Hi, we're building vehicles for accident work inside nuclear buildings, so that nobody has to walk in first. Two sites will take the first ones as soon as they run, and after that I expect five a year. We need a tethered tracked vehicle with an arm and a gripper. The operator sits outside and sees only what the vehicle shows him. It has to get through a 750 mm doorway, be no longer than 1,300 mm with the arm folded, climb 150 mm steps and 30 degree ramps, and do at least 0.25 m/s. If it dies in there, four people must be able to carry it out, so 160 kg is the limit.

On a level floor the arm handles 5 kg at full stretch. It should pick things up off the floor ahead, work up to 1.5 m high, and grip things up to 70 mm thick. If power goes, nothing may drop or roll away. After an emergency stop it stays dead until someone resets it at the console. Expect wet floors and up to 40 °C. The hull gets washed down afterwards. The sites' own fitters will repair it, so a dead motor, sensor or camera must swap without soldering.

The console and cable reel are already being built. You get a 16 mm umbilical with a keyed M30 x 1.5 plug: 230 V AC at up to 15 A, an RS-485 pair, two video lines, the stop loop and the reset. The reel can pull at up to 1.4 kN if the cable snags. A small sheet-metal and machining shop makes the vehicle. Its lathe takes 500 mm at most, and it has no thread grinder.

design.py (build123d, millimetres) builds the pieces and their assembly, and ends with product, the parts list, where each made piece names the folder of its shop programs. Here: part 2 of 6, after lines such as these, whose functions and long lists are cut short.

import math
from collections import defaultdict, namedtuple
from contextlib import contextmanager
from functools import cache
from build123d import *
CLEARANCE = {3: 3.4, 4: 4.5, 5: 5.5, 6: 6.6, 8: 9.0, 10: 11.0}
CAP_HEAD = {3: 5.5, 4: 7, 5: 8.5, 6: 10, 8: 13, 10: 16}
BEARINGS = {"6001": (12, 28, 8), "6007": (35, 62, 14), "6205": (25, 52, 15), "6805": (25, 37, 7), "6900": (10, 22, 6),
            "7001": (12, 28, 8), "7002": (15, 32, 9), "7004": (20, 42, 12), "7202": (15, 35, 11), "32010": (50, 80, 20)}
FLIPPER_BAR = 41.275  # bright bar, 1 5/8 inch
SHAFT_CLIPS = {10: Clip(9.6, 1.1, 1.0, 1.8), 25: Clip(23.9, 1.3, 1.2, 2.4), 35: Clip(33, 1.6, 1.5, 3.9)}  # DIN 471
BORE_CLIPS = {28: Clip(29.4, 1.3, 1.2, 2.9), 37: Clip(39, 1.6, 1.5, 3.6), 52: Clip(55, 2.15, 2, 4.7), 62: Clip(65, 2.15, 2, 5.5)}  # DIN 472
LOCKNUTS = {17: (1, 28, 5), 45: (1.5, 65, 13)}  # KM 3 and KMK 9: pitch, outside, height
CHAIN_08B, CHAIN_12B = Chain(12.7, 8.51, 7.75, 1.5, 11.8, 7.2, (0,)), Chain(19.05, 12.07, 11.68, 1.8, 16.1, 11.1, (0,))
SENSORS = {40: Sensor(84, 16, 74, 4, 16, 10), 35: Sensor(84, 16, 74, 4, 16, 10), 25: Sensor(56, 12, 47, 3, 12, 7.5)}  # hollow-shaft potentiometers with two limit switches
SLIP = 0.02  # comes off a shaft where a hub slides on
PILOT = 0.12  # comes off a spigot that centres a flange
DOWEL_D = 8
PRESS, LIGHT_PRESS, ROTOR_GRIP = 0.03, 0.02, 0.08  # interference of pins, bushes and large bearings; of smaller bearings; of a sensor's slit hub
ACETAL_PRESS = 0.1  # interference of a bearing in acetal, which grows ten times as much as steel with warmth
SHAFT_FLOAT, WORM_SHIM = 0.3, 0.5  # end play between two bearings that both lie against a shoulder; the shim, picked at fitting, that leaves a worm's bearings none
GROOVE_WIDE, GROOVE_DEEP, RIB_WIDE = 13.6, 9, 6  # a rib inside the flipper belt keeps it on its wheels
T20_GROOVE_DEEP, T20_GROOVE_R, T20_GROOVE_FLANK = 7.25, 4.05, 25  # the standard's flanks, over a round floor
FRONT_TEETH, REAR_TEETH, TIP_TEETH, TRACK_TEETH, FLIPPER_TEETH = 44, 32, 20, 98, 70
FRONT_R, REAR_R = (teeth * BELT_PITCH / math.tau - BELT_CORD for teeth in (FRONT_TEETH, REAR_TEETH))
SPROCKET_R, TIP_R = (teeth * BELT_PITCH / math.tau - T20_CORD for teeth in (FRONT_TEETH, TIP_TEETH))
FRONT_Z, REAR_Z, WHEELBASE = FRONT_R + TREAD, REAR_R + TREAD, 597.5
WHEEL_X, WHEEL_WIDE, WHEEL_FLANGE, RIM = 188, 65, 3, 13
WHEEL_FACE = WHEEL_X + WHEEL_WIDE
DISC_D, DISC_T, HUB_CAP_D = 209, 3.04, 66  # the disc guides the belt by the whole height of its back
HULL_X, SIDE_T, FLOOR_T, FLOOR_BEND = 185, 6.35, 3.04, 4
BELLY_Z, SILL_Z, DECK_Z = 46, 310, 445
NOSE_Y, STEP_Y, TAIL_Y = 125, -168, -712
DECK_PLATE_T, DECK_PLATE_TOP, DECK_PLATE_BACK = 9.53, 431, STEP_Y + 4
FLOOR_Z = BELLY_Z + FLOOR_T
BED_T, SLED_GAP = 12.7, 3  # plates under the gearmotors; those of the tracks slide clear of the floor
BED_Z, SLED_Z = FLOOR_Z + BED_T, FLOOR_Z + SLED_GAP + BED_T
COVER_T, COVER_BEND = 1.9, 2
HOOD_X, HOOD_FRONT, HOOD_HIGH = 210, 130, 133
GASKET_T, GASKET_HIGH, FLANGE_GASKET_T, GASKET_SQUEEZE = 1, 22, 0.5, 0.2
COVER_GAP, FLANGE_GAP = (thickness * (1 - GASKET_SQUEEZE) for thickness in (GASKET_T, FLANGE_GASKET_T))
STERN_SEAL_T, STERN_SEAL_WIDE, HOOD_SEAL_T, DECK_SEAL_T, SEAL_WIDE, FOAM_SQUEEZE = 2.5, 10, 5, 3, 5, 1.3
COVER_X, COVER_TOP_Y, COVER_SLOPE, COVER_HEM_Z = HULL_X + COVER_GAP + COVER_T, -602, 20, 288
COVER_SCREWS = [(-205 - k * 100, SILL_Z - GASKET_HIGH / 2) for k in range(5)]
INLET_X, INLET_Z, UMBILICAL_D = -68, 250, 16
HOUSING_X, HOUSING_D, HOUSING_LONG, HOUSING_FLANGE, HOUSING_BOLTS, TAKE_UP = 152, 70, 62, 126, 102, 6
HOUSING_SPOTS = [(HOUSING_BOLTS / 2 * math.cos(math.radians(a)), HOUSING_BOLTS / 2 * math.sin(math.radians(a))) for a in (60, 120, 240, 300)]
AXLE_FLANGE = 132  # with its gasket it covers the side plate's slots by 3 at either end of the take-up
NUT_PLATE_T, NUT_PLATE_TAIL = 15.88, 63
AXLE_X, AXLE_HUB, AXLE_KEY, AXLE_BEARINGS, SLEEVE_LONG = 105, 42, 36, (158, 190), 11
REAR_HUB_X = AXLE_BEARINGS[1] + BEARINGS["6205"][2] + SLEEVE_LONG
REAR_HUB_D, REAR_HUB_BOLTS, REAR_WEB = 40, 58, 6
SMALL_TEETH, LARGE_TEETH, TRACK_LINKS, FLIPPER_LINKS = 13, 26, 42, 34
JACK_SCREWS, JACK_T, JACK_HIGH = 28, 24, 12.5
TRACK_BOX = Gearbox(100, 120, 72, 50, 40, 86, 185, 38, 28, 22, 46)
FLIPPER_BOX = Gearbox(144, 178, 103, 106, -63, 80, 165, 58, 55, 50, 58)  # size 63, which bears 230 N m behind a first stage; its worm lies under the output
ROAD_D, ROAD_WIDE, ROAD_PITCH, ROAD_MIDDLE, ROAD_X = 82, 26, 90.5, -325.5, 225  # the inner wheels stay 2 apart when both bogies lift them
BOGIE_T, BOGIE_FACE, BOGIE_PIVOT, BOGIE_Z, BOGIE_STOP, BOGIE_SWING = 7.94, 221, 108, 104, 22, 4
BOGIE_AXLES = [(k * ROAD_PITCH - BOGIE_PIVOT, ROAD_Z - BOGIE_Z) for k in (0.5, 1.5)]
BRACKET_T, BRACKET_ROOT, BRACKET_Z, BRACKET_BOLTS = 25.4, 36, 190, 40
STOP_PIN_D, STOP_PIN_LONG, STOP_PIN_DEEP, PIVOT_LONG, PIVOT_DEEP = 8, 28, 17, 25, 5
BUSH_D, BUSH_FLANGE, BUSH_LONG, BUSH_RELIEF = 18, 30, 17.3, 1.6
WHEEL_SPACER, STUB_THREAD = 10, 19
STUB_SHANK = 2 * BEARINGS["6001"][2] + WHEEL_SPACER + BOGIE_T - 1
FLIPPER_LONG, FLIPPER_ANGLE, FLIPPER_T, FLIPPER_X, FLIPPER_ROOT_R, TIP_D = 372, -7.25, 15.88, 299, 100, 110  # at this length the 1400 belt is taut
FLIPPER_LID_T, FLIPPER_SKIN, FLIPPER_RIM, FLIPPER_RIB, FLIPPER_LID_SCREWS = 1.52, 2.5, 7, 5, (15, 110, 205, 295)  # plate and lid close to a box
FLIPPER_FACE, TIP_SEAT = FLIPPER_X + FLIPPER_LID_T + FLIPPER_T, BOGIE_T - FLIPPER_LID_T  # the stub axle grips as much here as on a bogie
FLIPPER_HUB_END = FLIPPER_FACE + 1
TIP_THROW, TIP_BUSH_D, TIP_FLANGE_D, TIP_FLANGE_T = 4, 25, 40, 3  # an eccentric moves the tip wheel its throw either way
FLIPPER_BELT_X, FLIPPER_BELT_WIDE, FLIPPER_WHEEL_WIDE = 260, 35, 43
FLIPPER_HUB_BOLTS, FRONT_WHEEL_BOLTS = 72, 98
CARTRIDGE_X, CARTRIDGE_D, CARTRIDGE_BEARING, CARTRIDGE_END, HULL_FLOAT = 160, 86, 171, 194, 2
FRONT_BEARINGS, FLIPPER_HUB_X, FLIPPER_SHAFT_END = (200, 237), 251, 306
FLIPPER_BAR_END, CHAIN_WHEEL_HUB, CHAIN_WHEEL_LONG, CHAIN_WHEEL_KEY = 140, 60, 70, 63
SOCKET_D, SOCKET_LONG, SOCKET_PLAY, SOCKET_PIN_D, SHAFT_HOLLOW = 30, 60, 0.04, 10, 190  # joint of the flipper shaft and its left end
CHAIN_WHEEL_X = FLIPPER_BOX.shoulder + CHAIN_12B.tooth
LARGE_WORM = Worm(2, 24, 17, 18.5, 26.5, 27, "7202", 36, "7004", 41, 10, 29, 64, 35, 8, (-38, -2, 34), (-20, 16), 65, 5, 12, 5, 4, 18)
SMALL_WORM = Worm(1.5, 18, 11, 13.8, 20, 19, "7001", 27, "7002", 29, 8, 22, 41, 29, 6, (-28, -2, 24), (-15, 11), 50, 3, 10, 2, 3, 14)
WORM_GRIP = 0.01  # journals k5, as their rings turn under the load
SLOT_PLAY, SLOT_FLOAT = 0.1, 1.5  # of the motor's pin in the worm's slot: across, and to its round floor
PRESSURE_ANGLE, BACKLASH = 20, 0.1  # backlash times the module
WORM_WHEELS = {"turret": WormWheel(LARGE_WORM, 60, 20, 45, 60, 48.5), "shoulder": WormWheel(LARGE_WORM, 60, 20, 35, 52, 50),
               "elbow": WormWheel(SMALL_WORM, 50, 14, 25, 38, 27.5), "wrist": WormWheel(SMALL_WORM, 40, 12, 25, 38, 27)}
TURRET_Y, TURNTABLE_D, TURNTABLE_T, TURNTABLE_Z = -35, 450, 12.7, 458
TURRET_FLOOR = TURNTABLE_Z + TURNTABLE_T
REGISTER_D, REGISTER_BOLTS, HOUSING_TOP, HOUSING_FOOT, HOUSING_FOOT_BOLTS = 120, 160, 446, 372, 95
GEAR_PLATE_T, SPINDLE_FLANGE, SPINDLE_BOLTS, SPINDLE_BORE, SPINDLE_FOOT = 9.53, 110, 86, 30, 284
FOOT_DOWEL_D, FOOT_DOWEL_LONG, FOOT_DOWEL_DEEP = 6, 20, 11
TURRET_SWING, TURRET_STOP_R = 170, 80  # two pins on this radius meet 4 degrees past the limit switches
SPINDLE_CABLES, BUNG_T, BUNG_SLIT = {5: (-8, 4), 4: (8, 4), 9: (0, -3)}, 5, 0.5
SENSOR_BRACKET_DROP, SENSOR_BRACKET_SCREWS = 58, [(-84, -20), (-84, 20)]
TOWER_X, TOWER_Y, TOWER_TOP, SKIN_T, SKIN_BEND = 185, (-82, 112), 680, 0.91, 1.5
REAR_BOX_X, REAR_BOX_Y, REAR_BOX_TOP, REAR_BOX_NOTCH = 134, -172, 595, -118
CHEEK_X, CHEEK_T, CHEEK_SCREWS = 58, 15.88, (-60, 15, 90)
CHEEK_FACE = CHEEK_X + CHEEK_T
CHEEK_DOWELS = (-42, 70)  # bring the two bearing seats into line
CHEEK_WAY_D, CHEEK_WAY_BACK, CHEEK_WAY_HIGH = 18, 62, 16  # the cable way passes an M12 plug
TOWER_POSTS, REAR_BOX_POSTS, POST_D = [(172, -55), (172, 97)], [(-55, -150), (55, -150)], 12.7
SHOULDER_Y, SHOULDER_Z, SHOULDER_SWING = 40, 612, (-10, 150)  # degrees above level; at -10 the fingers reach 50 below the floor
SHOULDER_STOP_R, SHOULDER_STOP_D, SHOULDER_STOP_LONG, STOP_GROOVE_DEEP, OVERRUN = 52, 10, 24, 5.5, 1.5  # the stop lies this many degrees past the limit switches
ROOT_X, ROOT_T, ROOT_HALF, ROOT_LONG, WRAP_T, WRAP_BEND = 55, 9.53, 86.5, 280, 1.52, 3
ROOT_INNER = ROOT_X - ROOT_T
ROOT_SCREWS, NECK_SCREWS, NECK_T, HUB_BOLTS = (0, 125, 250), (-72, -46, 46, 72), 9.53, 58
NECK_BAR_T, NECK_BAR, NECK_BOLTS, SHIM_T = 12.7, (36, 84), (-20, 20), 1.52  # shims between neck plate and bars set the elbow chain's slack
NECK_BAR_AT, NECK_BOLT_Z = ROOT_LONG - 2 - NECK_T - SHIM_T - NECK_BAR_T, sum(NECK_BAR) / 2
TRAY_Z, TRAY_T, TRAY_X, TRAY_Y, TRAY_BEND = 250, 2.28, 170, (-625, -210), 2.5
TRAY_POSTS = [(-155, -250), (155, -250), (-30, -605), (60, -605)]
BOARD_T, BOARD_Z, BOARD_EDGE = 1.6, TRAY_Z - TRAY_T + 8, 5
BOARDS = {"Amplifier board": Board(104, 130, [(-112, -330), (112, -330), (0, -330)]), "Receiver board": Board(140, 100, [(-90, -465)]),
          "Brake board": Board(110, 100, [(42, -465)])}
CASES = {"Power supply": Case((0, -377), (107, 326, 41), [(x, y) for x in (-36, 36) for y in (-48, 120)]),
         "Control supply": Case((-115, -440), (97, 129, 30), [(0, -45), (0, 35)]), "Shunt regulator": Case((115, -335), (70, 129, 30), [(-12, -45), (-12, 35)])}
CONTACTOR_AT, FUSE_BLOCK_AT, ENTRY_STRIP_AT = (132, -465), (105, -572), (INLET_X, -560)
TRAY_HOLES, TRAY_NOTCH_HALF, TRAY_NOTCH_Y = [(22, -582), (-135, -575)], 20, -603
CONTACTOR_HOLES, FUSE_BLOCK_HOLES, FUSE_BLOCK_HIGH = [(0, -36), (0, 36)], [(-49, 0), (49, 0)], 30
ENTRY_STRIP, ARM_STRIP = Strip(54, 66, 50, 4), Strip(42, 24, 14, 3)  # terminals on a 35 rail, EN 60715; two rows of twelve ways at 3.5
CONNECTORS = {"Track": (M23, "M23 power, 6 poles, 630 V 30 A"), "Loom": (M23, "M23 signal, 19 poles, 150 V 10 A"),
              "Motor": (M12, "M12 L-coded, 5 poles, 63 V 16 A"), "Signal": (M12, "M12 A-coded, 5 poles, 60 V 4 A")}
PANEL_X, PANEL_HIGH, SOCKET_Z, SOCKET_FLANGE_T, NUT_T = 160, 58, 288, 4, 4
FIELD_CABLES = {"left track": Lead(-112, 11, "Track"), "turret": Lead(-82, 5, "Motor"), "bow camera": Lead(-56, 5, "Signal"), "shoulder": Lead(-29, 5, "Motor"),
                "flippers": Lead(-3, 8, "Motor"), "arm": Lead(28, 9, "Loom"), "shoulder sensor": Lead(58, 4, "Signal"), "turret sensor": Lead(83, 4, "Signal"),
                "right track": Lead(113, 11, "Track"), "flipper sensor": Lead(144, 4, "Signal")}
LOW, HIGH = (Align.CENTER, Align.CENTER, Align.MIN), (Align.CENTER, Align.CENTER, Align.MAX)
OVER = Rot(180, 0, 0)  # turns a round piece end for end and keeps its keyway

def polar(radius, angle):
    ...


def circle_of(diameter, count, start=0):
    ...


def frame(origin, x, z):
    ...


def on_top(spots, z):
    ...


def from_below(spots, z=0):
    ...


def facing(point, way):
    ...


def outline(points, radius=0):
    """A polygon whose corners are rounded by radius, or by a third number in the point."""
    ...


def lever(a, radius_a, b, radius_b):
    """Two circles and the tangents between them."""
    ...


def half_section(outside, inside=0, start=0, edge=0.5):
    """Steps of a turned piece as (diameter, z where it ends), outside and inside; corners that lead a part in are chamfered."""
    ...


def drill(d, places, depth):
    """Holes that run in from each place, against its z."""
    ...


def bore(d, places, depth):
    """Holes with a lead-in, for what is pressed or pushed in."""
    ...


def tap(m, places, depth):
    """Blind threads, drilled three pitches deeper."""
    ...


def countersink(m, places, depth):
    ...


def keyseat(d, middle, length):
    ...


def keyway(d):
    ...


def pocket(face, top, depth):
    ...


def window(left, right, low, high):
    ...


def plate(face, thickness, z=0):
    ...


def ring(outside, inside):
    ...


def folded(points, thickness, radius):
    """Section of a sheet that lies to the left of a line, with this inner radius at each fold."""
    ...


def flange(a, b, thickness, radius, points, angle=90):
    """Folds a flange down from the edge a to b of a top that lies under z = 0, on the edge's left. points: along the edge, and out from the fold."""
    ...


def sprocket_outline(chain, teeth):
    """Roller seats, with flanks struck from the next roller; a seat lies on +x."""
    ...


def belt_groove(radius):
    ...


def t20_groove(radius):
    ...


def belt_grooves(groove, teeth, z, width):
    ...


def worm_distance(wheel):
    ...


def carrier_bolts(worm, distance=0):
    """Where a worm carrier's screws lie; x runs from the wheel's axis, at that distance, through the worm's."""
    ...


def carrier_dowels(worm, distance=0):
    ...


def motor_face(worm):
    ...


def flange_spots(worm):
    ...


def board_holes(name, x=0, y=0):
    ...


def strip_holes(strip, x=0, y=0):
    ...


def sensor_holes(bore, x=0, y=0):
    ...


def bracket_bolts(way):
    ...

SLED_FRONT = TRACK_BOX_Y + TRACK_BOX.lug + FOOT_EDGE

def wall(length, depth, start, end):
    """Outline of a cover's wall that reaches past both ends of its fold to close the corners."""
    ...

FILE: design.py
def make_cover_gasket():
    """Runs from the hood's seal back to the stern's; x forward and y up, as in the vehicle."""
    slope, front, low = math.radians(COVER_SLOPE), STEP_Y - 2, SILL_Z - GASKET_HIGH
    stern = lambda z: (COVER_TOP_Y - (DECK_Z - z) * math.tan(slope) + COVER_T / math.cos(slope), z)
    with BuildPart() as gasket:
        plate(outline([(front, SILL_Z), stern(SILL_Z), stern(low), (front, low)]), GASKET_T)
        drill(CLEARANCE[5], on_top(COVER_SCREWS, GASKET_T), GASKET_T)
    return gasket.part


def make_stern_seal():
    with BuildPart() as seal:
        with BuildSketch():
            RectangleRounded(2 * HULL_X, STERN_SEAL_WIDE, 1)
        extrude(amount=STERN_SEAL_T)
    return seal.part


def make_arched_seal(half, high, thickness):
    x, y = half - SEAL_WIDE, high - SEAL_WIDE
    with BuildPart() as seal:
        plate(folded([(-x, 0), (-x, y), (x, y), (x, 0)], SEAL_WIDE, 1), thickness)
    return seal.part


def make_hood_seal():
    """Sticks to the hood's back; the rear cover's front edge closes over it."""
    return make_arched_seal(COVER_X - COVER_T + FOAM_SQUEEZE, DECK_Z - COVER_T + FOAM_SQUEEZE - SILL_Z, HOOD_SEAL_T)


def make_deck_seal():
    """Sticks to the rear edges of side plates and deck plate; the hood's back presses on it."""
    return make_arched_seal(HULL_X, DECK_PLATE_TOP - DECK_Z + HOOD_HIGH, DECK_SEAL_T)


def make_tub_seal():
    """Sticks under the deck plate; side plates and bow press into it."""
    return make_arched_seal(HULL_X, NOSE_Y + 1 - DECK_PLATE_BACK, DECK_SEAL_T)


def make_post(length):
    with BuildPart() as post:
        revolve(half_section([(POST_D, length)]), Axis.Z)
        tap(5, [Pos(0, 0, length), OVER], 12)
    return post.part


def make_tray_post():
    return make_post(TRAY_Z - TRAY_T - FLOOR_Z)


def make_tray():
    """Carries the boards on top and the supplies beneath, and its upturned front the sockets of all drives, sensors and cameras; x and y as in the vehicle.
    The base connector's leads rise through the notch."""
    rear, front = TRAY_Y
    with BuildPart() as tray:
        extrude(Plane.XZ.offset(8 - front) * folded([(TRAY_X, -18), (TRAY_X, 0), (-TRAY_X, 0), (-TRAY_X, -18)], TRAY_T, TRAY_BEND), amount=front - 8 - rear, dir=(0, -1, 0))
        extrude(Plane.YZ * folded([(front - 12, -TRAY_T), (front, -TRAY_T), (front, PANEL_HIGH)], TRAY_T, TRAY_BEND), amount=PANEL_X, both=True)
        for lead in FIELD_CABLES.values():
            drill(CONNECTORS[lead.connector][0].back + 0.3, [facing((lead.x, front, SOCKET_Z - TRAY_Z), (0, 1, 0))], TRAY_T)
        drill(CLEARANCE[5], on_top(TRAY_POSTS, 0), TRAY_T)
        drill(4.2, on_top([p for name, board in BOARDS.items() for at in board.at for p in board_holes(name, *at)], 0), TRAY_T)
        drill(CLEARANCE[4], on_top([(case.at[0] + x, case.at[1] + y) for case in CASES.values() for x, y in case.screws], 0), TRAY_T)
        drill(CLEARANCE[4], on_top(strip_holes(ENTRY_STRIP, *ENTRY_STRIP_AT), 0), TRAY_T)
        drill(CLEARANCE[4], on_top([(at[0] + x, at[1] + y) for at, holes in ((CONTACTOR_AT, CONTACTOR_HOLES), (FUSE_BLOCK_AT, FUSE_BLOCK_HOLES)) for x, y in holes], 0), TRAY_T)
        pocket(window(INLET_X - TRAY_NOTCH_HALF, INLET_X + TRAY_NOTCH_HALF, rear - TRAY_NOTCH_HALF, TRAY_NOTCH_Y), 0, TRAY_T)
        drill(32, on_top(TRAY_HOLES, 0), TRAY_T)
    return tray.part


def make_board(name):
    with BuildPart() as board:
        with BuildSketch():
            Rectangle(BOARDS[name].wide, BOARDS[name].long)
        extrude(amount=BOARD_T)
        drill(3.2, on_top(board_holes(name), BOARD_T), BOARD_T)
    return board.part


def make_amplifier_board():
    return make_board("Amplifier board")


def make_receiver_board():
    return make_board("Receiver board")


def make_brake_board():
    return make_board("Brake board")


# ---------------------------------------------------------------- track drive
def make_spacer(bore, outside, length, edge=0.3):
    with BuildPart() as spacer:
        revolve(half_section([(outside, length)], bore + 0.1, edge=edge), Axis.Z)
    return spacer.part


def make_end_washer(outside):
    with BuildPart() as washer:
        revolve(half_section([(outside, 5)], CLEARANCE[10]), Axis.Z)
    return washer.part


def make_small_end_washer():
    return make_end_washer(34)


def make_large_end_washer():
    return make_end_washer(46)


def make_axle_sleeve():
    return make_spacer(25, 32, SLEEVE_LONG)


def make_axle_housing():
    _, seat, wide = BEARINGS["6205"]
    clip, first, flange_at = BORE_CLIPS[seat], AXLE_BEARINGS[0] - HOUSING_X, HULL_X + FLANGE_GAP - HOUSING_X
    with BuildPart() as housing:
        revolve(half_section([(HOUSING_D, flange_at), (AXLE_FLANGE, flange_at + 12), (64, HOUSING_LONG)],
                             [(seat - LIGHT_PRESS, first - clip.width), (clip.groove, first), (seat - LIGHT_PRESS, AXLE_BEARINGS[1] + wide - HOUSING_X), (42, HOUSING_LONG)]), Axis.Z)
        drill(CLEARANCE[8], on_top(HOUSING_SPOTS, flange_at + 12), 12)
    return housing.part


def make_nut_plate():
    """Slides inside the side plate with the axle housing, whose screws it takes; a screw through the stern pulls on its tail, and its nose carries the motor's bed. x forward, y up."""
    x, y, nose, sole = HOUSING_D / 2 + 7, HOUSING_SPOTS[0][1] + 10, SLED_FRONT + WHEELBASE, SLED_Z - BED_T - REAR_Z
    with BuildPart() as nut_plate:
        plate(outline([(nose, sole, 0), (nose, sole + 20), (x + 32, -16, 20), (x - 4, y), (6 - x, y), (-NUT_PLATE_TAIL, 14), (-NUT_PLATE_TAIL, -14), (8 - x, sole)], 6), NUT_PLATE_T)
        drill(HOUSING_D + 0.6, [Pos(0, 0, NUT_PLATE_T)], NUT_PLATE_T)
        drill(8, on_top(HOUSING_SPOTS, NUT_PLATE_T), NUT_PLATE_T)
        drill(8, [facing((-NUT_PLATE_TAIL, 0, NUT_PLATE_T / 2), (-1, 0, 0))], NUT_PLATE_TAIL)
    return nut_plate.part


def make_rear_axle():
    d, _, wide = BEARINGS["6205"]
    length = WHEEL_FACE - AXLE_X - 1
    with BuildPart() as axle:
        revolve(half_section([(d - SLIP, AXLE_HUB - 2), (d, AXLE_BEARINGS[0] + wide - AXLE_X - 0.5), (31, AXLE_BEARINGS[1] - AXLE_X - 0.5), (d, length - 37), (d - SLIP, length)]), Axis.Z)
        keyseat(d, AXLE_HUB / 2 - 0.5, AXLE_KEY)
        keyseat(d, length - 18, 32)
        tap(10, [Pos(0, 0, length), OVER], 18)
    return axle.part


def make_sprocket(chain, teeth, hub, length, holes=None):
    """holes: the diameter of six that lighten it, and of their circle."""
    with BuildPart() as sprocket:
        revolve(half_section([(hub, length)], 25), Axis.Z)
        plate(Face(sprocket_outline(chain, teeth).outer_wire(), [Wire.make_circle(hub / 2 - 1)]), chain.tooth)
        if holes:
            drill(holes[0], from_below(circle_of(holes[1], 6, 30)), chain.tooth)
        keyway(25)
    return sprocket.part


def make_axle_sprocket():
    return make_sprocket(CHAIN_08B, LARGE_TEETH, 44, AXLE_HUB, (18, 68))


def make_motor_sprocket():
    return make_sprocket(CHAIN_08B, SMALL_TEETH, 38, TRACK_BOX.hub)


def make_long_motor_sprocket():
    """The flipper motor's torque asks for a larger chain and a longer key."""
    return make_sprocket(CHAIN_12B, SMALL_TEETH, 42, FLIPPER_BOX.hub)


def make_jack_block():
    """x forward; z stands off the plate that carries it."""
    with BuildPart() as block:
        with BuildSketch():
            RectangleRounded(20, JACK_SCREWS + 16, 3)
        extrude(amount=JACK_T)
        drill(10, [facing((10, 0, JACK_HIGH), (1, 0, 0))], 20)
        drill(CLEARANCE[6], on_top([(0, k * JACK_SCREWS / 2) for k in (-1, 1)], JACK_T), JACK_T)
    return block.part


def make_rear_wheel():
    """With the disc off, a key reaches the axle housing's screws through the web, so that the track is tensioned from outside."""
    with BuildPart() as wheel:
        revolve(half_section([(2 * REAR_R + 10, WHEEL_FLANGE), (2 * REAR_R, WHEEL_WIDE)], [(2 * round(REAR_R - RIM), WHEEL_WIDE - REAR_WEB), (REAR_HUB_D, WHEEL_WIDE)], edge=0.3), Axis.Z)
        drill(24, on_top(circle_of(HOUSING_BOLTS, 6), WHEEL_WIDE), REAR_WEB)
        countersink(6, on_top(circle_of(REAR_HUB_BOLTS, 6, 30), WHEEL_WIDE), REAR_WEB)
        belt_grooves(belt_groove(REAR_R), REAR_TEETH, WHEEL_FLANGE, WHEEL_WIDE)
    return wheel.part


def make_rear_hub():
    """Steel, for the key's reversing load; the wheel is screwed to its flange."""
    long = WHEEL_FACE - REAR_HUB_X
    with BuildPart() as hub:
        revolve(half_section([(REAR_HUB_D, long - REAR_WEB - 8), (REAR_HUB_BOLTS + 14, long - REAR_WEB), (REAR_HUB_D - PILOT, long)], 25), Axis.Z)
        drill(6, on_top(circle_of(REAR_HUB_BOLTS, 6, 30), long - REAR_WEB), 8)
        keyway(25)
    return hub.part


def make_wheel_disc():
    with BuildPart() as disc:
        plate(ring(DISC_D, 25.2), DISC_T)
    return disc.part


def make_hub_cap():
    """Its spigot centres the disc; the sunk screw clamps disc, wheel and bearings."""
    with BuildPart() as cap:
        revolve(half_section([(25, 0), (HUB_CAP_D, 8)], start=-2.5, edge=0.7), Axis.Z)
        countersink(10, [Pos(0, 0, 8)], 11)
    return cap.part


def make_front_wheel():
    _, seat, _ = BEARINGS["6007"]
    lip, web = FRONT_BEARINGS[0] - WHEEL_X, 8
    with BuildPart() as wheel:
        revolve(half_section([(2 * FRONT_R + 10, WHEEL_FLANGE), (2 * FRONT_R, WHEEL_WIDE)], [(2 * round(FRONT_R - RIM), lip - 3), (56, lip), (seat - PRESS, WHEEL_WIDE)], edge=0.3), Axis.Z)
        pocket(ring(2 * round(FRONT_R - RIM) - 1, 78), WHEEL_WIDE - web, WHEEL_WIDE)
        drill(64, on_top(circle_of(178, 6, 30), WHEEL_WIDE), web)
        drill(6, on_top(circle_of(FRONT_WHEEL_BOLTS, 6), WHEEL_WIDE), web)
        belt_grooves(belt_groove(FRONT_R), FRONT_TEETH, WHEEL_FLANGE, WHEEL_WIDE)
    return wheel.part


# ---------------------------------------------------------------- road wheels and bogies
def make_bogie_bracket(hand):
    """Leads from its root at the origin to a bogie's pivot; hand 1 and -1 are mirror images."""
    pivot = (BOGIE_PIVOT - BRACKET_ROOT, BOGIE_Z - BRACKET_Z)
    knee = (pivot[0] + 14, pivot[1] + 42)
    with BuildPart() as bracket:
        with BuildSketch() as shape:
            add([lever((0, 0), 33, knee, 19), lever(knee, 18, pivot, 15)])
            fillet(shape.vertices().sort_by_distance((knee[0] - 22, knee[1] - 10))[0], 8)
        extrude(amount=BRACKET_T)
        tap(8, from_below(bracket_bolts(1)), 16)
        drill(10, on_top([pivot], BRACKET_T), BRACKET_T)
        drill(12, on_top([pivot], BRACKET_T), PIVOT_DEEP)  # the pivot's shoulder bears here, and spares its thread
        drill(STOP_PIN_D - PRESS, on_top([(pivot[0], pivot[1] + BOGIE_STOP)], BRACKET_T), STOP_PIN_DEEP)
        if hand < 0:
            mirror(about=Plane.YZ, mode=Mode.REPLACE)
    return bracket.part


def make_bogie_bracket_a():
    return make_bogie_bracket(1)


def make_bogie_bracket_b():
    return make_bogie_bracket(-1)


def make_bogie():
    """Rocks about the origin; x points away from the other bogie of its side."""
    (inner, low), (outer, _) = BOGIE_AXLES
    with BuildPart() as bogie:
        plate(outline([(outer + 17, low - 15, 12), (outer + 17, 0, 12), (12, BOGIE_STOP + 12, 10), (-12, BOGIE_STOP + 12, 10), (-24, 8, 12), (4 - BOGIE_PIVOT, 4, 4),
                       (4 - BOGIE_PIVOT, low + 10, 10), (inner - 12, low - 15, 12), (inner + 12, low - 15, 12), (inner + 26, low + 12, 10), (outer - 26, low + 12, 10),
                       (outer - 14, low - 15, 12)]), BOGIE_T)
        bore(BUSH_D, [OVER], BOGIE_T)
        drill(12, on_top(BOGIE_AXLES, BOGIE_T), BOGIE_T)
        drill(round(STOP_PIN_D + 2 * BOGIE_STOP * math.radians(BOGIE_SWING), 1), on_top([(0, BOGIE_STOP)], BOGIE_T), BOGIE_T)  # the stop pin's play
    return bogie.part


BUSH_THREAD = BOGIE_T - 0.15


def make_bogie_bush():
    """M17 x 1 outboard: a locknut clamps the bogie against the flange, and the two faces take the road wheels' tilting load."""
    with BuildPart() as bush:
        revolve(half_section([(BUSH_FLANGE, 0), (BUSH_D + PRESS, BUSH_THREAD - BUSH_RELIEF), (15.5, BUSH_THREAD), (17, BUSH_LONG)], 12.06, start=-2.5), Axis.Z)
    return bush.part


def roller_bore(mouth, wide, press=LIGHT_PRESS):
    """Seat of two 6001 bearings between a circlip and a lip."""
    _, seat, each = BEARINGS["6001"]
    return [(seat - press, mouth - BORE_CLIPS[seat].width), (BORE_CLIPS[seat].groove, mouth), (seat - press, mouth + 2 * each), (23, wide)]


def make_road_wheel():
    with BuildPart() as wheel:
        revolve(half_section([(ROAD_D, ROAD_WIDE)], roller_bore(BOGIE_FACE + WHEEL_SPACER - ROAD_X, ROAD_WIDE), edge=0.7), Axis.Z)
        pocket(ring(ROAD_D - 12, 40), 19, 19)  # hollow toward the hull
    return wheel.part


def make_wheel_spacer():
    return make_spacer(12, 17, WHEEL_SPACER)


def make_stub_axle():
    """Head on z = 0, M10 end toward -z."""
    with BuildPart() as axle:
        revolve(half_section([(10, -STUB_SHANK - 3), (8, -STUB_SHANK), (12 - SLIP / 2, 0), (17, 4)], start=-STUB_SHANK - STUB_THREAD), Axis.Z)
        with Locations((0, 0, 4)):
            Box(20, 2.5, 1.8, align=HIGH, mode=Mode.SUBTRACT)
    return axle.part


# ---------------------------------------------------------------- flippers
FLIPPER_JOURNALS = [(40, CARTRIDGE_BEARING), (35, FLIPPER_HUB_X - 0.5), (30 - SLIP, FLIPPER_SHAFT_END)]
SOCKET_PIN = FLIPPER_BAR_END - SOCKET_LONG / 2


def flipper_hub_seat():
    keyseat(30, FLIPPER_SHAFT_END - 27, 45)
    tap(10, [Pos(0, 0, FLIPPER_SHAFT_END)], 18)


def make_flipper_shaft():
    """Runs from the right flipper past its chain wheel to the left housing; z points to the right, from the vehicle's middle."""
    with BuildPart() as shaft:
        revolve(half_section([(FLIPPER_BAR, FLIPPER_BAR_END), *FLIPPER_JOURNALS], start=-FLIPPER_BAR_END, edge=0.3), Axis.Z)
        bore(SOCKET_D, from_below([(0, 0)], -FLIPPER_BAR_END), SOCKET_LONG + 2)
        drill(25, from_below([(0, 0)], -FLIPPER_BAR_END), SHAFT_HOLLOW)  # saves weight
        drill(SOCKET_PIN_D, [facing((FLIPPER_BAR / 2, 0, -SOCKET_PIN), (1, 0, 0))], FLIPPER_BAR)
        keyseat(FLIPPER_BAR, CHAIN_WHEEL_X - CHAIN_WHEEL_LONG / 2, CHAIN_WHEEL_KEY)
        flipper_hub_seat()
    return shaft.part


def make_flipper_shaft_end():
    """Slides into the shaft in retaining compound, and turns freely until the spring pin clocks it: in both pieces the pin's hole is in line with the keyseat.
    Once cured, the two bend as one; the pin alone holds 1000 N m. z points to the left, from the vehicle's middle."""
    with BuildPart() as end:  # a piece of its own, as the lathe takes no more than 500
        revolve(half_section([(SOCKET_D - SOCKET_PLAY, FLIPPER_BAR_END), *FLIPPER_JOURNALS], start=FLIPPER_BAR_END - SOCKET_LONG, edge=0.3), Axis.Z)
        drill(SOCKET_PIN_D, [facing((FLIPPER_BAR / 2, 0, SOCKET_PIN), (1, 0, 0))], FLIPPER_BAR)
        flipper_hub_seat()
    return end.part


def make_bearing_housing(located):
    _, seat, wide = BEARINGS["6007"]
    clip, first, flange_at, end = BORE_CLIPS[seat], CARTRIDGE_BEARING - CARTRIDGE_X, HULL_X + FLANGE_GAP - CARTRIDGE_X, CARTRIDGE_END - CARTRIDGE_X
    fixed, sliding = [(seat - PRESS, first - clip.width), (clip.groove, first), (seat - PRESS, first + wide + SHAFT_FLOAT)], [(seat + SLIP, first + wide + HULL_FLOAT)]
    with BuildPart() as housing:
        revolve(half_section([(CARTRIDGE_D - PILOT, flange_at), (HOUSING_FLANGE, end)], (fixed if located else sliding) + [(55, end)], start=0 if located else first - HULL_FLOAT - 1), Axis.Z)
        drill(CLEARANCE[6], on_top(circle_of(HOUSING_BOLTS, 4, 45), end), end - flange_at)
        if located:
            tap(4, from_below(sensor_holes(40)), 8)
    return housing.part


def make_flipper_housing():
    """On the right: it alone holds the shaft endwise, and carries its sensor."""
    return make_bearing_housing(True)


def make_floating_housing():
    """On the left: the bearing slides in it by as much as the welded hull's width strays."""
    return make_bearing_housing(False)


def make_seal_sleeve():
    return make_spacer(35, 42, FRONT_BEARINGS[0] - CARTRIDGE_BEARING - BEARINGS["6007"][2])


def make_front_spacer():
    return make_spacer(35, 42, FRONT_BEARINGS[1] - FRONT_BEARINGS[0] - BEARINGS["6007"][2])


def make_flipper_chain_wheel():
    """Keyed to the flipper shaft; a set screw keeps it in line with the motor's sprocket."""
    with BuildPart() as wheel:
        revolve(half_section([(CHAIN_WHEEL_HUB, CHAIN_WHEEL_LONG)], FLIPPER_BAR + 4 * SLIP), Axis.Z)  # room to slide along the unturned bar
        plate(Face(sprocket_outline(CHAIN_12B, LARGE_TEETH).outer_wire(), [Wire.make_circle(CHAIN_WHEEL_HUB / 2 - 1)]), CHAIN_12B.tooth)
        drill(32, from_below(circle_of(100, 6, 30)), CHAIN_12B.tooth)
        drill(8, [facing((0, -CHAIN_WHEEL_HUB / 2, CHAIN_WHEEL_LONG / 2), (0, -1, 0))], CHAIN_WHEEL_HUB / 2)
        keyway(FLIPPER_BAR)
    return wheel.part


def toothed_rim(radius, middle, end):
    """Steps of a wheel for the flipper belt, whose rib runs in a groove at the middle."""
    return [(2 * radius, middle - RIB_WIDE / 2 - 0.5), (2 * (radius - T20_GROOVE_DEEP - 0.5), middle + RIB_WIDE / 2 + 0.5), (2 * radius, end)]


def make_flipper_sprocket():
    """Screwed to the front wheel; its spigot closes that wheel's bearing seat."""
    seat, floor, face = BEARINGS["6007"][1], 10, 3
    rim = toothed_rim(SPROCKET_R, FLIPPER_BELT_X + FLIPPER_BELT_WIDE / 2 - WHEEL_FACE, FLIPPER_WHEEL_WIDE)
    with BuildPart() as wheel:
        revolve(half_section([(seat - PILOT, 0), (2 * FRONT_R + 10, 5), *rim], [(56, floor), (116, FLIPPER_WHEEL_WIDE)], start=-2, edge=0.3), Axis.Z)
        pocket(ring(2 * round(SPROCKET_R - T20_GROOVE_DEEP - 3.5), 126), FLIPPER_WHEEL_WIDE - face, FLIPPER_WHEEL_WIDE)
        drill(CLEARANCE[6], on_top(circle_of(FRONT_WHEEL_BOLTS, 6), floor), floor)
        belt_grooves(t20_groove(SPROCKET_R), FRONT_TEETH, 5, FLIPPER_WHEEL_WIDE)
    return wheel.part


def make_flipper_hub():
    face = FLIPPER_X - FLIPPER_HUB_X
    with BuildPart() as hub:
        revolve(half_section([(43, 4), (48, face - 10), (90, face), (50 - PILOT, FLIPPER_HUB_END - FLIPPER_HUB_X)], 30), Axis.Z)
        drill(6, on_top(circle_of(FLIPPER_HUB_BOLTS, 6), face), 10)
        keyway(30)
    return hub.part


def flipper_edge(x):
    """Half of the flipper's width, this far from its root."""
    return FLIPPER_ROOT_R + (TIP_D / 2 - FLIPPER_ROOT_R) * x / FLIPPER_LONG


FLIPPER_LID_SPOTS = [(x, k * (flipper_edge(x) - FLIPPER_RIM / 2)) for x in FLIPPER_LID_SCREWS for k in (-1, 1)]
TIP_HOLE = (FLIPPER_LONG, TIP_THROW)


def make_flipper_plate():
    """Pocketed from inside, and closed by its lid to a box that stands the belt's offset pull and a side load at the tip. z runs outward."""
    boss, rib, cross, end = 64, FLIPPER_RIB / 2, 165, FLIPPER_LONG - 30
    edge = lambda x: (x, flipper_edge(x) - FLIPPER_RIM)
    bays = [[(0, boss - 4), (boss, rib), (cross - rib, rib), edge(cross - rib), edge(0)], [(cross + rib, rib), (end, rib), edge(end), edge(cross + rib)]]
    with BuildPart() as flipper:
        plate(lever((0, 0), FLIPPER_ROOT_R, (FLIPPER_LONG, 0), TIP_D / 2), FLIPPER_T)
        with BuildSketch():
            add([outline([(x, k * y) for x, y in bay], 8.5) for bay in bays for k in (-1, 1)])
            SlotArc(Edge.make_three_point_arc(*(polar(70, a) for a in (113, 180, 247))), 48)
            SlotArc(Edge.make_three_point_arc(*(Vector(FLIPPER_LONG, 0) + polar(39, a) for a in (-112, 0, 112))), 21)
        extrude(amount=FLIPPER_T - FLIPPER_SKIN, mode=Mode.SUBTRACT)
        bore(50, [OVER], FLIPPER_T)
        drill(TIP_FLANGE_D + 2, on_top([TIP_HOLE], FLIPPER_T), FLIPPER_T - TIP_SEAT)
        bore(TIP_BUSH_D, on_top([TIP_HOLE], TIP_SEAT), TIP_SEAT)
        countersink(6, on_top(circle_of(FLIPPER_HUB_BOLTS, 6), FLIPPER_T), FLIPPER_T)
        tap(3, from_below(FLIPPER_LID_SPOTS), 6)
    return flipper.part


def make_flipper_lid():
    """Bonded to rim and ribs with epoxy; screws keep its edge from peeling, and hub and tip axle clamp its ends."""
    with BuildPart() as lid:
        plate(lever((0, 0), FLIPPER_ROOT_R, (FLIPPER_LONG, 0), TIP_D / 2), FLIPPER_LID_T)
        for d, spots in ((50.5, [(0, 0)]), (TIP_BUSH_D + 0.5, [TIP_HOLE]), (CLEARANCE[6], circle_of(FLIPPER_HUB_BOLTS, 6)), (CLEARANCE[3], FLIPPER_LID_SPOTS)):
            drill(d, on_top(spots, FLIPPER_LID_T), FLIPPER_LID_T)
    return lid.part


def make_tip_eccentric():
    """Fills the flipper plate's hole; turned with a pin spanner it tensions the belt, and the stub axle's nut clamps it."""
    with BuildPart() as eccentric:
        revolve(half_section([(TIP_BUSH_D - 2 * SLIP, 0), (TIP_FLANGE_D, TIP_FLANGE_T)], start=0.5 - BOGIE_T), Axis.Z)
        drill(12, on_top([(0, -TIP_THROW)], TIP_FLANGE_T), TIP_FLANGE_T + BOGIE_T)
        drill(4, on_top(circle_of(TIP_FLANGE_D - 8, 2), TIP_FLANGE_T), TIP_FLANGE_T)
    return eccentric.part


def make_tip_spacer():
    """Its flange bears on the flipper's lid all round the eccentric's hole."""
    with BuildPart() as spacer:
        revolve(half_section([(TIP_FLANGE_D, TIP_FLANGE_T), (17, WHEEL_SPACER)], 12.1, edge=0.3), Axis.Z)
    return spacer.part


TIP_CHEEK = 2.5


def make_tip_wheel():
    """z runs inward from 1 inside the flipper's lid."""
    wide, hub, hollow = 41, 29, 96
    with BuildPart() as wheel:
        revolve(half_section([(2 * TIP_R + 5, TIP_CHEEK), *toothed_rim(TIP_R, FLIPPER_X - 1 - FLIPPER_BELT_X - FLIPPER_BELT_WIDE / 2, wide)],
                             [(TIP_FLANGE_D + 2, TIP_FLANGE_T)] + roller_bore(WHEEL_SPACER - 1, hub, ACETAL_PRESS) + [(hollow, wide)]), Axis.Z)
        pocket(ring(hollow - 1, 44), hub, hub - 10)
        belt_grooves(t20_groove(TIP_R), TIP_TEETH, TIP_CHEEK, wide)
    return wheel.part

# ---------------------------------------------------------------- worm stages
def make_worm(worm):
    """One right-hand start, its middle on z = 0. The motor's shaft hangs free in the bore at -z, and its cross pin drives in an open slot, so no thrust reaches the gearhead."""
    lead, pitch, flank = math.pi * worm.module, worm.pitch_d / 2, math.tan(math.radians(PRESSURE_ANGLE))
    root, tip = pitch - 1.25 * worm.module, pitch + worm.module
    half = lambda r: lead / 4 + (r - pitch) * flank
    groove = Face(Wire.make_polygon([(root, 0, -half(root)), (tip + 0.3, 0, -half(tip + 0.3)), (tip + 0.3, 0, half(tip + 0.3)), (root, 0, half(root))]))
    turn = Solid.sweep(groove, Wire([Edge.make_helix(lead, lead, pitch)]), is_frenet=True)
    (tail, _, tail_wide), (head, _, head_wide) = BEARINGS[worm.tail], BEARINGS[worm.head]
    with BuildPart() as shaft:
        Cylinder(tip, 2 * worm.thread)
        for k in range(-4, 4):
            add(Pos(0, 0, k * lead) * turn, mode=Mode.SUBTRACT)
        revolve(half_section([(head + WORM_GRIP, -worm.head_at), (worm.collar_d, -worm.collar_at), (worm.neck, worm.tail_at), (tail + WORM_GRIP, worm.tail_at + tail_wide)],
                             start=-worm.head_at - head_wide, edge=0.4), Axis.Z)
        drill(worm.shaft + 0.2, from_below([(0, 0)], -worm.head_at - head_wide), worm.head_at + head_wide - worm.collar_at - 1)
        with Locations((0, 0, -worm.head_at - head_wide)):
            Box(2 * head, worm.pin + SLOT_PLAY, worm.pin + SLOT_FLOAT, align=LOW, mode=Mode.SUBTRACT)
        drill(worm.pin + SLOT_PLAY, [facing((head, 0, worm.pin + SLOT_FLOAT - worm.head_at - head_wide), (1, 0, 0))], 2 * head)
    return shaft.part


def make_large_worm():
    return make_worm(LARGE_WORM)


def make_small_worm():
    return make_worm(SMALL_WORM)


def make_worm_carrier(worm):
    """Stands on z = 0; the worm lies along y, with its motor at +y and its wheel at -x."""
    (_, tail, tail_wide), (_, head, _) = BEARINGS[worm.tail], BEARINGS[worm.head]
    face, end, high = motor_face(worm), -worm.tail_at - tail_wide - WORM_SHIM - 3, 2 * worm.half
    mouth = frame((0, face, worm.half), (1, 0, 0), (0, 1, 0))
    with BuildPart() as carrier:
        with BuildSketch():
            add(outline([(worm.back, end, 3), (worm.back, face), (-worm.half, face), (-worm.half, 0), (-tail / 2 - 3, 0), (-tail / 2 - 3, end, 3)]))
            with Locations((-worm.scallop - worm.pitch_d / 2 + worm.module + 2, 0)):
                Circle(worm.scallop, mode=Mode.SUBTRACT)
        extrude(amount=high)
        bore(head, [mouth], face - worm.head_at + 1)
        bore(tail - LIGHT_PRESS, [mouth * Pos(0, 0, worm.head_at - face - 1)], worm.head_at - 1 + worm.tail_at + tail_wide + WORM_SHIM)
        drill(tail - 7, [mouth], face - end)
        tap(worm.flange_screw, [mouth * Pos(p) for p in flange_spots(worm)], worm.flange_length - 3)
        drill(CLEARANCE[worm.bolt], on_top(carrier_bolts(worm), high), high)
        drill(CAP_HEAD[worm.bolt] + 1, on_top(carrier_bolts(worm), high), worm.bolt)
        bore(DOWEL_D + SLIP, on_top(carrier_dowels(worm), high), high)
    return carrier.part


def make_large_worm_carrier():
    return make_worm_carrier(LARGE_WORM)


def make_small_worm_carrier():
    return make_worm_carrier(SMALL_WORM)


# ---------------------------------------------------------------- turret
def make_turret_housing():
    """Two taper roller bearings, back to back; z from its foot."""
    _, seat, wide = BEARINGS["32010"]
    high, under, top = HOUSING_TOP - HOUSING_FOOT, DECK_PLATE_TOP - HOUSING_FOOT, DECK_Z - COVER_T - HOUSING_FOOT
    with BuildPart() as housing:
        revolve(half_section([(108, under - 10), (REGISTER_D - PILOT, under), (REGISTER_BOLTS + 24, top), (100, high)], [(seat - PRESS, wide), (seat - 7, high - wide), (seat - PRESS, high)]), Axis.Z)
        countersink(8, on_top(circle_of(REGISTER_BOLTS, 8, 22.5), top), top - under)
        drill(5, on_top(circle_of(REGISTER_BOLTS, 4, 45), top), top - under)
        bore(DOWEL_D - PRESS, on_top([(0, TURRET_STOP_R)], top), top - under)
        tap(6, from_below(circle_of(HOUSING_FOOT_BOLTS, 4, 45)), 13)
        bore(FOOT_DOWEL_D - PRESS, from_below(circle_of(HOUSING_FOOT_BOLTS, 2)), FOOT_DOWEL_DEEP)
    return housing.part


def make_turret_spindle():
    """Hollow for the arm's cables; z from its foot. M45 x 1.5 for the locknut."""
    wheel = WORM_WHEELS["turret"]
    low, top, table = HOUSING_FOOT - SPINDLE_FOOT, HOUSING_TOP - SPINDLE_FOOT, TURNTABLE_Z - SPINDLE_FOOT
    nut = low - wheel.long
    with BuildPart() as spindle:
        revolve(half_section([(35, nut - LOCKNUTS[45][2] - 1), (45, nut), (42.6, nut + 3), (45 - SLIP, low + 1), (50 + LIGHT_PRESS, top), (59, top + 2), (SPINDLE_FLANGE, table), (50 - PILOT, table + 5)],
                             SPINDLE_BORE), Axis.Z)
        keyseat(45, nut + 25, 36)
        drill(8, on_top(circle_of(SPINDLE_BOLTS, 6), table), table - top - 2)
    return spindle.part


def make_loom_bung():
    """Seals the spindle's top and grips the cables, so that they twist below it. It is slit to each hole, and goes round the cables once their plugs have passed the bore."""
    with BuildPart() as bung:
        Cylinder(1.03 * SPINDLE_BORE / 2, BUNG_T, align=HIGH)
        for d, (x, y) in SPINDLE_CABLES.items():
            drill(d, [Pos(x, y)], BUNG_T)
            with Locations(Pos(x, y) * Rot(0, 0, math.degrees(math.atan2(y, x)))):
                Box(SPINDLE_BORE, BUNG_SLIT, BUNG_T, align=(Align.MIN, Align.CENTER, Align.MAX), mode=Mode.SUBTRACT)
    return bung.part


def make_cheek_bung():
    """Shuts a cheek's cable way behind the plug, and keeps the cable off its edge"""
    with BuildPart() as bung:
        Cylinder(1.03 * CHEEK_WAY_D / 2, BUNG_T, align=LOW)
        drill(5, [Pos(0, 0, BUNG_T)], BUNG_T)
        Box(CHEEK_WAY_D, BUNG_SLIT, BUNG_T, align=(Align.MIN, Align.CENTER, Align.MIN), mode=Mode.SUBTRACT)
    return bung.part


def make_gear_plate():
    """Hangs the turret's worm under the housing; x toward the worm."""
    reach = worm_distance(WORM_WHEELS["turret"]) + LARGE_WORM.back
    with BuildPart() as gear_plate:
        plate(outline([(reach, -52), (reach, 57), (-35, 57), (-94, 30), (-94, -30), (-35, -57)], 8), GEAR_PLATE_T)
        drill(76, [Pos(0, 0, GEAR_PLATE_T)], GEAR_PLATE_T)
        drill(CLEARANCE[6], on_top(circle_of(HOUSING_FOOT_BOLTS, 4, 45), GEAR_PLATE_T), GEAR_PLATE_T)
        drill(LARGE_WORM.bolt, on_top(carrier_bolts(LARGE_WORM, worm_distance(WORM_WHEELS["turret"])), GEAR_PLATE_T), GEAR_PLATE_T)
        bore(DOWEL_D - PRESS, on_top(carrier_dowels(LARGE_WORM, worm_distance(WORM_WHEELS["turret"])), GEAR_PLATE_T), GEAR_PLATE_T)
        bore(FOOT_DOWEL_D + SLIP, from_below(circle_of(HOUSING_FOOT_BOLTS, 2, 90)), GEAR_PLATE_T)
        drill(4, on_top(SENSOR_BRACKET_SCREWS, GEAR_PLATE_T), GEAR_PLATE_T)
    return gear_plate.part


def make_sensor_bracket():
    """Reaches from the gear plate round the worm wheel to the spindle's foot."""
    with BuildPart() as bracket:
        extrude(Plane.XZ * folded([(-94, 0), (-68, 0), (-68, SENSOR_BRACKET_DROP), (46, SENSOR_BRACKET_DROP)], TRAY_T, 2.5), amount=30, both=True)
        drill(CLEARANCE[4], from_below(SENSOR_BRACKET_SCREWS), TRAY_T)
        drill(40, from_below([(0, 0)], SENSOR_BRACKET_DROP), TRAY_T)
        drill(CLEARANCE[4], from_below(sensor_holes(35), SENSOR_BRACKET_DROP), TRAY_T)
    return bracket.part


CHEEK_DOWEL_SPOTS = [(side * (CHEEK_X + CHEEK_T / 2), y) for side in (-1, 1) for y in CHEEK_DOWELS]


def make_turntable():
    posts = [(side * x, y) for side in (-1, 1) for x, y in TOWER_POSTS] + REAR_BOX_POSTS
    with BuildPart() as table:
        Cylinder(TURNTABLE_D / 2, TURNTABLE_T, align=LOW)
        bore(50, [OVER], TURNTABLE_T)
        wing = [[(85, -43), (208, -43), (212, 20), (195, 85), (85, 85)], [(85, 109), (183, 109), (142, 158), (85, 195)], [(85, -67), (202, -67), (158, -143), (85, -195)]]
        for bay in wing + [[(-x, y) for x, y in bay] for bay in wing] + [[(-44, near), (44, near), (44, far), (-44, far)] for near, far in ((75, 208), (-92, -208))]:
            pocket(outline(bay, 10), 10, 10)  # pockets beneath save weight
        drill(CLEARANCE[8], on_top(circle_of(SPINDLE_BOLTS, 6), TURNTABLE_T), TURNTABLE_T)
        countersink(8, from_below([(side * (CHEEK_X + CHEEK_T / 2), y) for side in (-1, 1) for y in CHEEK_SCREWS]), TURNTABLE_T)
        bore(FOOT_DOWEL_D - PRESS, on_top(CHEEK_DOWEL_SPOTS, TURNTABLE_T), TURNTABLE_T)
        countersink(5, from_below(posts), TURNTABLE_T)
        bore(DOWEL_D - PRESS, from_below([(0, -TURRET_STOP_R)]), TURNTABLE_T)
    return table.part


SHOULDER_STOP = polar(SHOULDER_STOP_R, 90 + sum(SHOULDER_SWING) / 2)  # on the right cheek, half-way through the swing


def make_shoulder_cheek(side):
    """Round the shoulder's axis, z outboard, x down; side -1 is the left one, which carries the worm. Its foot is milled in one set-up with the bearing's seat."""
    _, seat, wide = BEARINGS["6007"]
    foot, top = SHOULDER_Z - TURRET_FLOOR, SHOULDER_Z - TOWER_TOP
    rear, front = (side * (y - SHOULDER_Y) for y in TOWER_Y)
    with BuildPart() as cheek:
        plate(outline([(foot, rear), (top, rear, 4), (top, front, 4), (foot, front)]), CHEEK_T)
        bore(seat - PRESS, [Pos(0, 0, CHEEK_T)], wide)
        drill(seat - 6, [Pos(0, 0, CHEEK_T)], CHEEK_T)
        pocket(outline([(top + 12, rear + side * 12), (foot - 32, rear + side * 12), (foot - 32, -side * 56), (top + 12, -side * 56)], 10), CHEEK_T, 11)
        if side < 0:
            drill(LARGE_WORM.bolt, on_top(carrier_bolts(LARGE_WORM, worm_distance(WORM_WHEELS["shoulder"])), CHEEK_T), CHEEK_T)
            bore(DOWEL_D - PRESS, on_top(carrier_dowels(LARGE_WORM, worm_distance(WORM_WHEELS["shoulder"])), CHEEK_T), CHEEK_T)
        else:
            bore(SHOULDER_STOP_D - PRESS, on_top([SHOULDER_STOP], CHEEK_T), CHEEK_T)
            tap(4, on_top(sensor_holes(35), CHEEK_T), 8)
            pocket(outline([(52, -44), (foot - 32, -44), (foot - 32, front - 12), (52, front - 12)], 10), CHEEK_T, 11)
        drill(CHEEK_WAY_D, on_top([(foot - CHEEK_WAY_HIGH, -side * CHEEK_WAY_BACK)], CHEEK_T), CHEEK_T)
        bore(FOOT_DOWEL_D + SLIP, [facing((foot, side * (y - SHOULDER_Y), CHEEK_T / 2), (1, 0, 0)) for y in CHEEK_DOWELS], FOOT_DOWEL_DEEP)
        tap(8, [facing((foot, side * (y - SHOULDER_Y), CHEEK_T / 2), (1, 0, 0)) for y in CHEEK_SCREWS], 20)
    return cheek.part


def make_left_cheek():
    return make_shoulder_cheek(-1)


def make_right_cheek():
    return make_shoulder_cheek(1)


def make_tower_cover(side):
    """Its outer wall lies under z = 0, y is the height; open toward the cheek, and notched where the rear box meets it."""
    fold, reach = SKIN_BEND + SKIN_T, SKIN_BEND - 0.2
    rear, front, foot, top = TOWER_Y[0] + fold, TOWER_Y[1] - fold, TURRET_FLOOR + 0.3, TOWER_TOP - fold
    depth, high, notch, lintel = TOWER_X - fold - CHEEK_FACE - 0.3, top - foot, TOWER_X - fold - REAR_BOX_X + SKIN_T, REAR_BOX_TOP - 12 - foot
    with BuildPart() as cover:
        plate(outline([(rear, foot), (rear, top), (front, top), (front, foot)]), SKIN_T, -SKIN_T)
        flange((rear, foot), (rear, top), SKIN_T, SKIN_BEND, [(0, 0), (high + reach, 0), (high + reach, depth), (lintel, depth), (lintel, notch, 2), (0, notch)])
        flange((rear, top), (front, top), SKIN_T, SKIN_BEND, wall(front - rear, depth, reach, reach))
        flange((front, top), (front, foot), SKIN_T, SKIN_BEND, wall(high, depth, reach, 0))
        drill(CLEARANCE[5] + 0.5, [facing((y, TOWER_TOP, x - TOWER_X), (0, 1, 0)) for x, y in TOWER_POSTS], SKIN_T)
        if side < 0:
            mirror(about=Plane.YZ, mode=Mode.REPLACE)
    return cover.part


def make_left_tower_cover():
    return make_tower_cover(-1)


def make_right_tower_cover():
    return make_tower_cover(1)


def make_rear_box():
    """Covers the shoulder's motor; its top is notched for the arm and its cable."""
    fold, reach = SKIN_BEND + SKIN_T, SKIN_BEND - 0.2
    x, rear, front, depth = REAR_BOX_X - fold, REAR_BOX_Y + fold, TOWER_Y[0] - 0.3, REAR_BOX_TOP - TURRET_FLOOR - fold - 0.3
    with BuildPart() as box:
        plate(outline([(-x, front), (-CHEEK_X, front), (-CHEEK_X, REAR_BOX_NOTCH, 4), (CHEEK_X, REAR_BOX_NOTCH, 4), (CHEEK_X, front), (x, front), (x, rear), (-x, rear)]), SKIN_T, -SKIN_T)
        flange((x, front), (x, rear), SKIN_T, SKIN_BEND, wall(front - rear, depth, 0, reach))
        flange((x, rear), (-x, rear), SKIN_T, SKIN_BEND, wall(2 * x, depth, reach, reach))
        flange((-x, rear), (-x, front), SKIN_T, SKIN_BEND, wall(front - rear, depth, reach, 0))
        drill(CLEARANCE[5], on_top(REAR_BOX_POSTS, 0), SKIN_T)
    return box.part


def make_tower_post():
    return make_post(TOWER_TOP - SKIN_T - TURRET_FLOOR)


def make_rear_box_post():
    return make_post(REAR_BOX_TOP - SKIN_T - TURRET_FLOOR)


SHOULDER_WHEEL_X = CHEEK_FACE + LARGE_WORM.half
SHOULDER_COLLAR = SHOULDER_WHEEL_X - WORM_WHEELS["shoulder"].face / 2
SHOULDER_SHAFT_END = SHOULDER_COLLAR + WORM_WHEELS["shoulder"].long


def make_shoulder_shaft():
    """z points to the left, from the arm's middle."""
    clip, start = SHAFT_CLIPS[35], -CHEEK_FACE - SENSORS[35].high
    with BuildPart() as shaft:
        revolve(half_section([(35, -CHEEK_FACE - clip.width), (clip.groove, -CHEEK_FACE), (35, CHEEK_FACE), (42, SHOULDER_COLLAR), (35 - SLIP, SHOULDER_SHAFT_END - 0.5)],
                             [(19, 45), (0, SHOULDER_SHAFT_END - 0.5)], start=start), Axis.Z)
        keyseat(35, 0, 70)
        keyseat(35, (SHOULDER_COLLAR + SHOULDER_SHAFT_END) / 2, 45)
        tap(10, [Pos(0, 0, SHOULDER_SHAFT_END - 0.5)], 18)
    return shaft.part


def make_shoulder_spacer():
    return make_spacer(35, 42, CHEEK_FACE - BEARINGS["6007"][2] - ROOT_X)


# ---------------------------------------------------------------- upper arm
def make_shoulder_hub():
    with BuildPart() as hub:
        revolve(half_section([(46 - 2 * SLIP, -ROOT_INNER), (70, 9 - ROOT_INNER), (50, ROOT_INNER - 9), (70, ROOT_INNER), (46 - 2 * SLIP, ROOT_X)], 35 + SLIP, start=-ROOT_X), Axis.Z)
        drill(5, on_top(circle_of(HUB_BOLTS, 6, 30), ROOT_INNER) + from_below(circle_of(HUB_BOLTS, 6, 30), -ROOT_INNER), 9)
        keyway(35)
    return hub.part


def stop_groove():
    """The right cheek's pin runs in it; its ends stop the shoulder."""
    wide = SHOULDER_STOP_D + 1
    half = (SHOULDER_SWING[1] - SHOULDER_SWING[0]) / 2 + OVERRUN - math.degrees((wide - SHOULDER_STOP_D) / 2 / SHOULDER_STOP_R)
    side = lambda radius: Edge.make_three_point_arc(*(polar(radius, a) for a in (-half, 0, half)))
    end = lambda k: Edge.make_three_point_arc(*(Vector(polar(SHOULDER_STOP_R, k * half)) + polar(wide / 2, k * (half + a)) for a in (0, 90, 180)))
    return Face(Wire([side(SHOULDER_STOP_R + wide / 2), end(1), side(SHOULDER_STOP_R - wide / 2), end(-1)]))


NECK_SPOTS = [(NECK_BAR_AT + NECK_BAR_T / 2, y) for y in NECK_SCREWS]
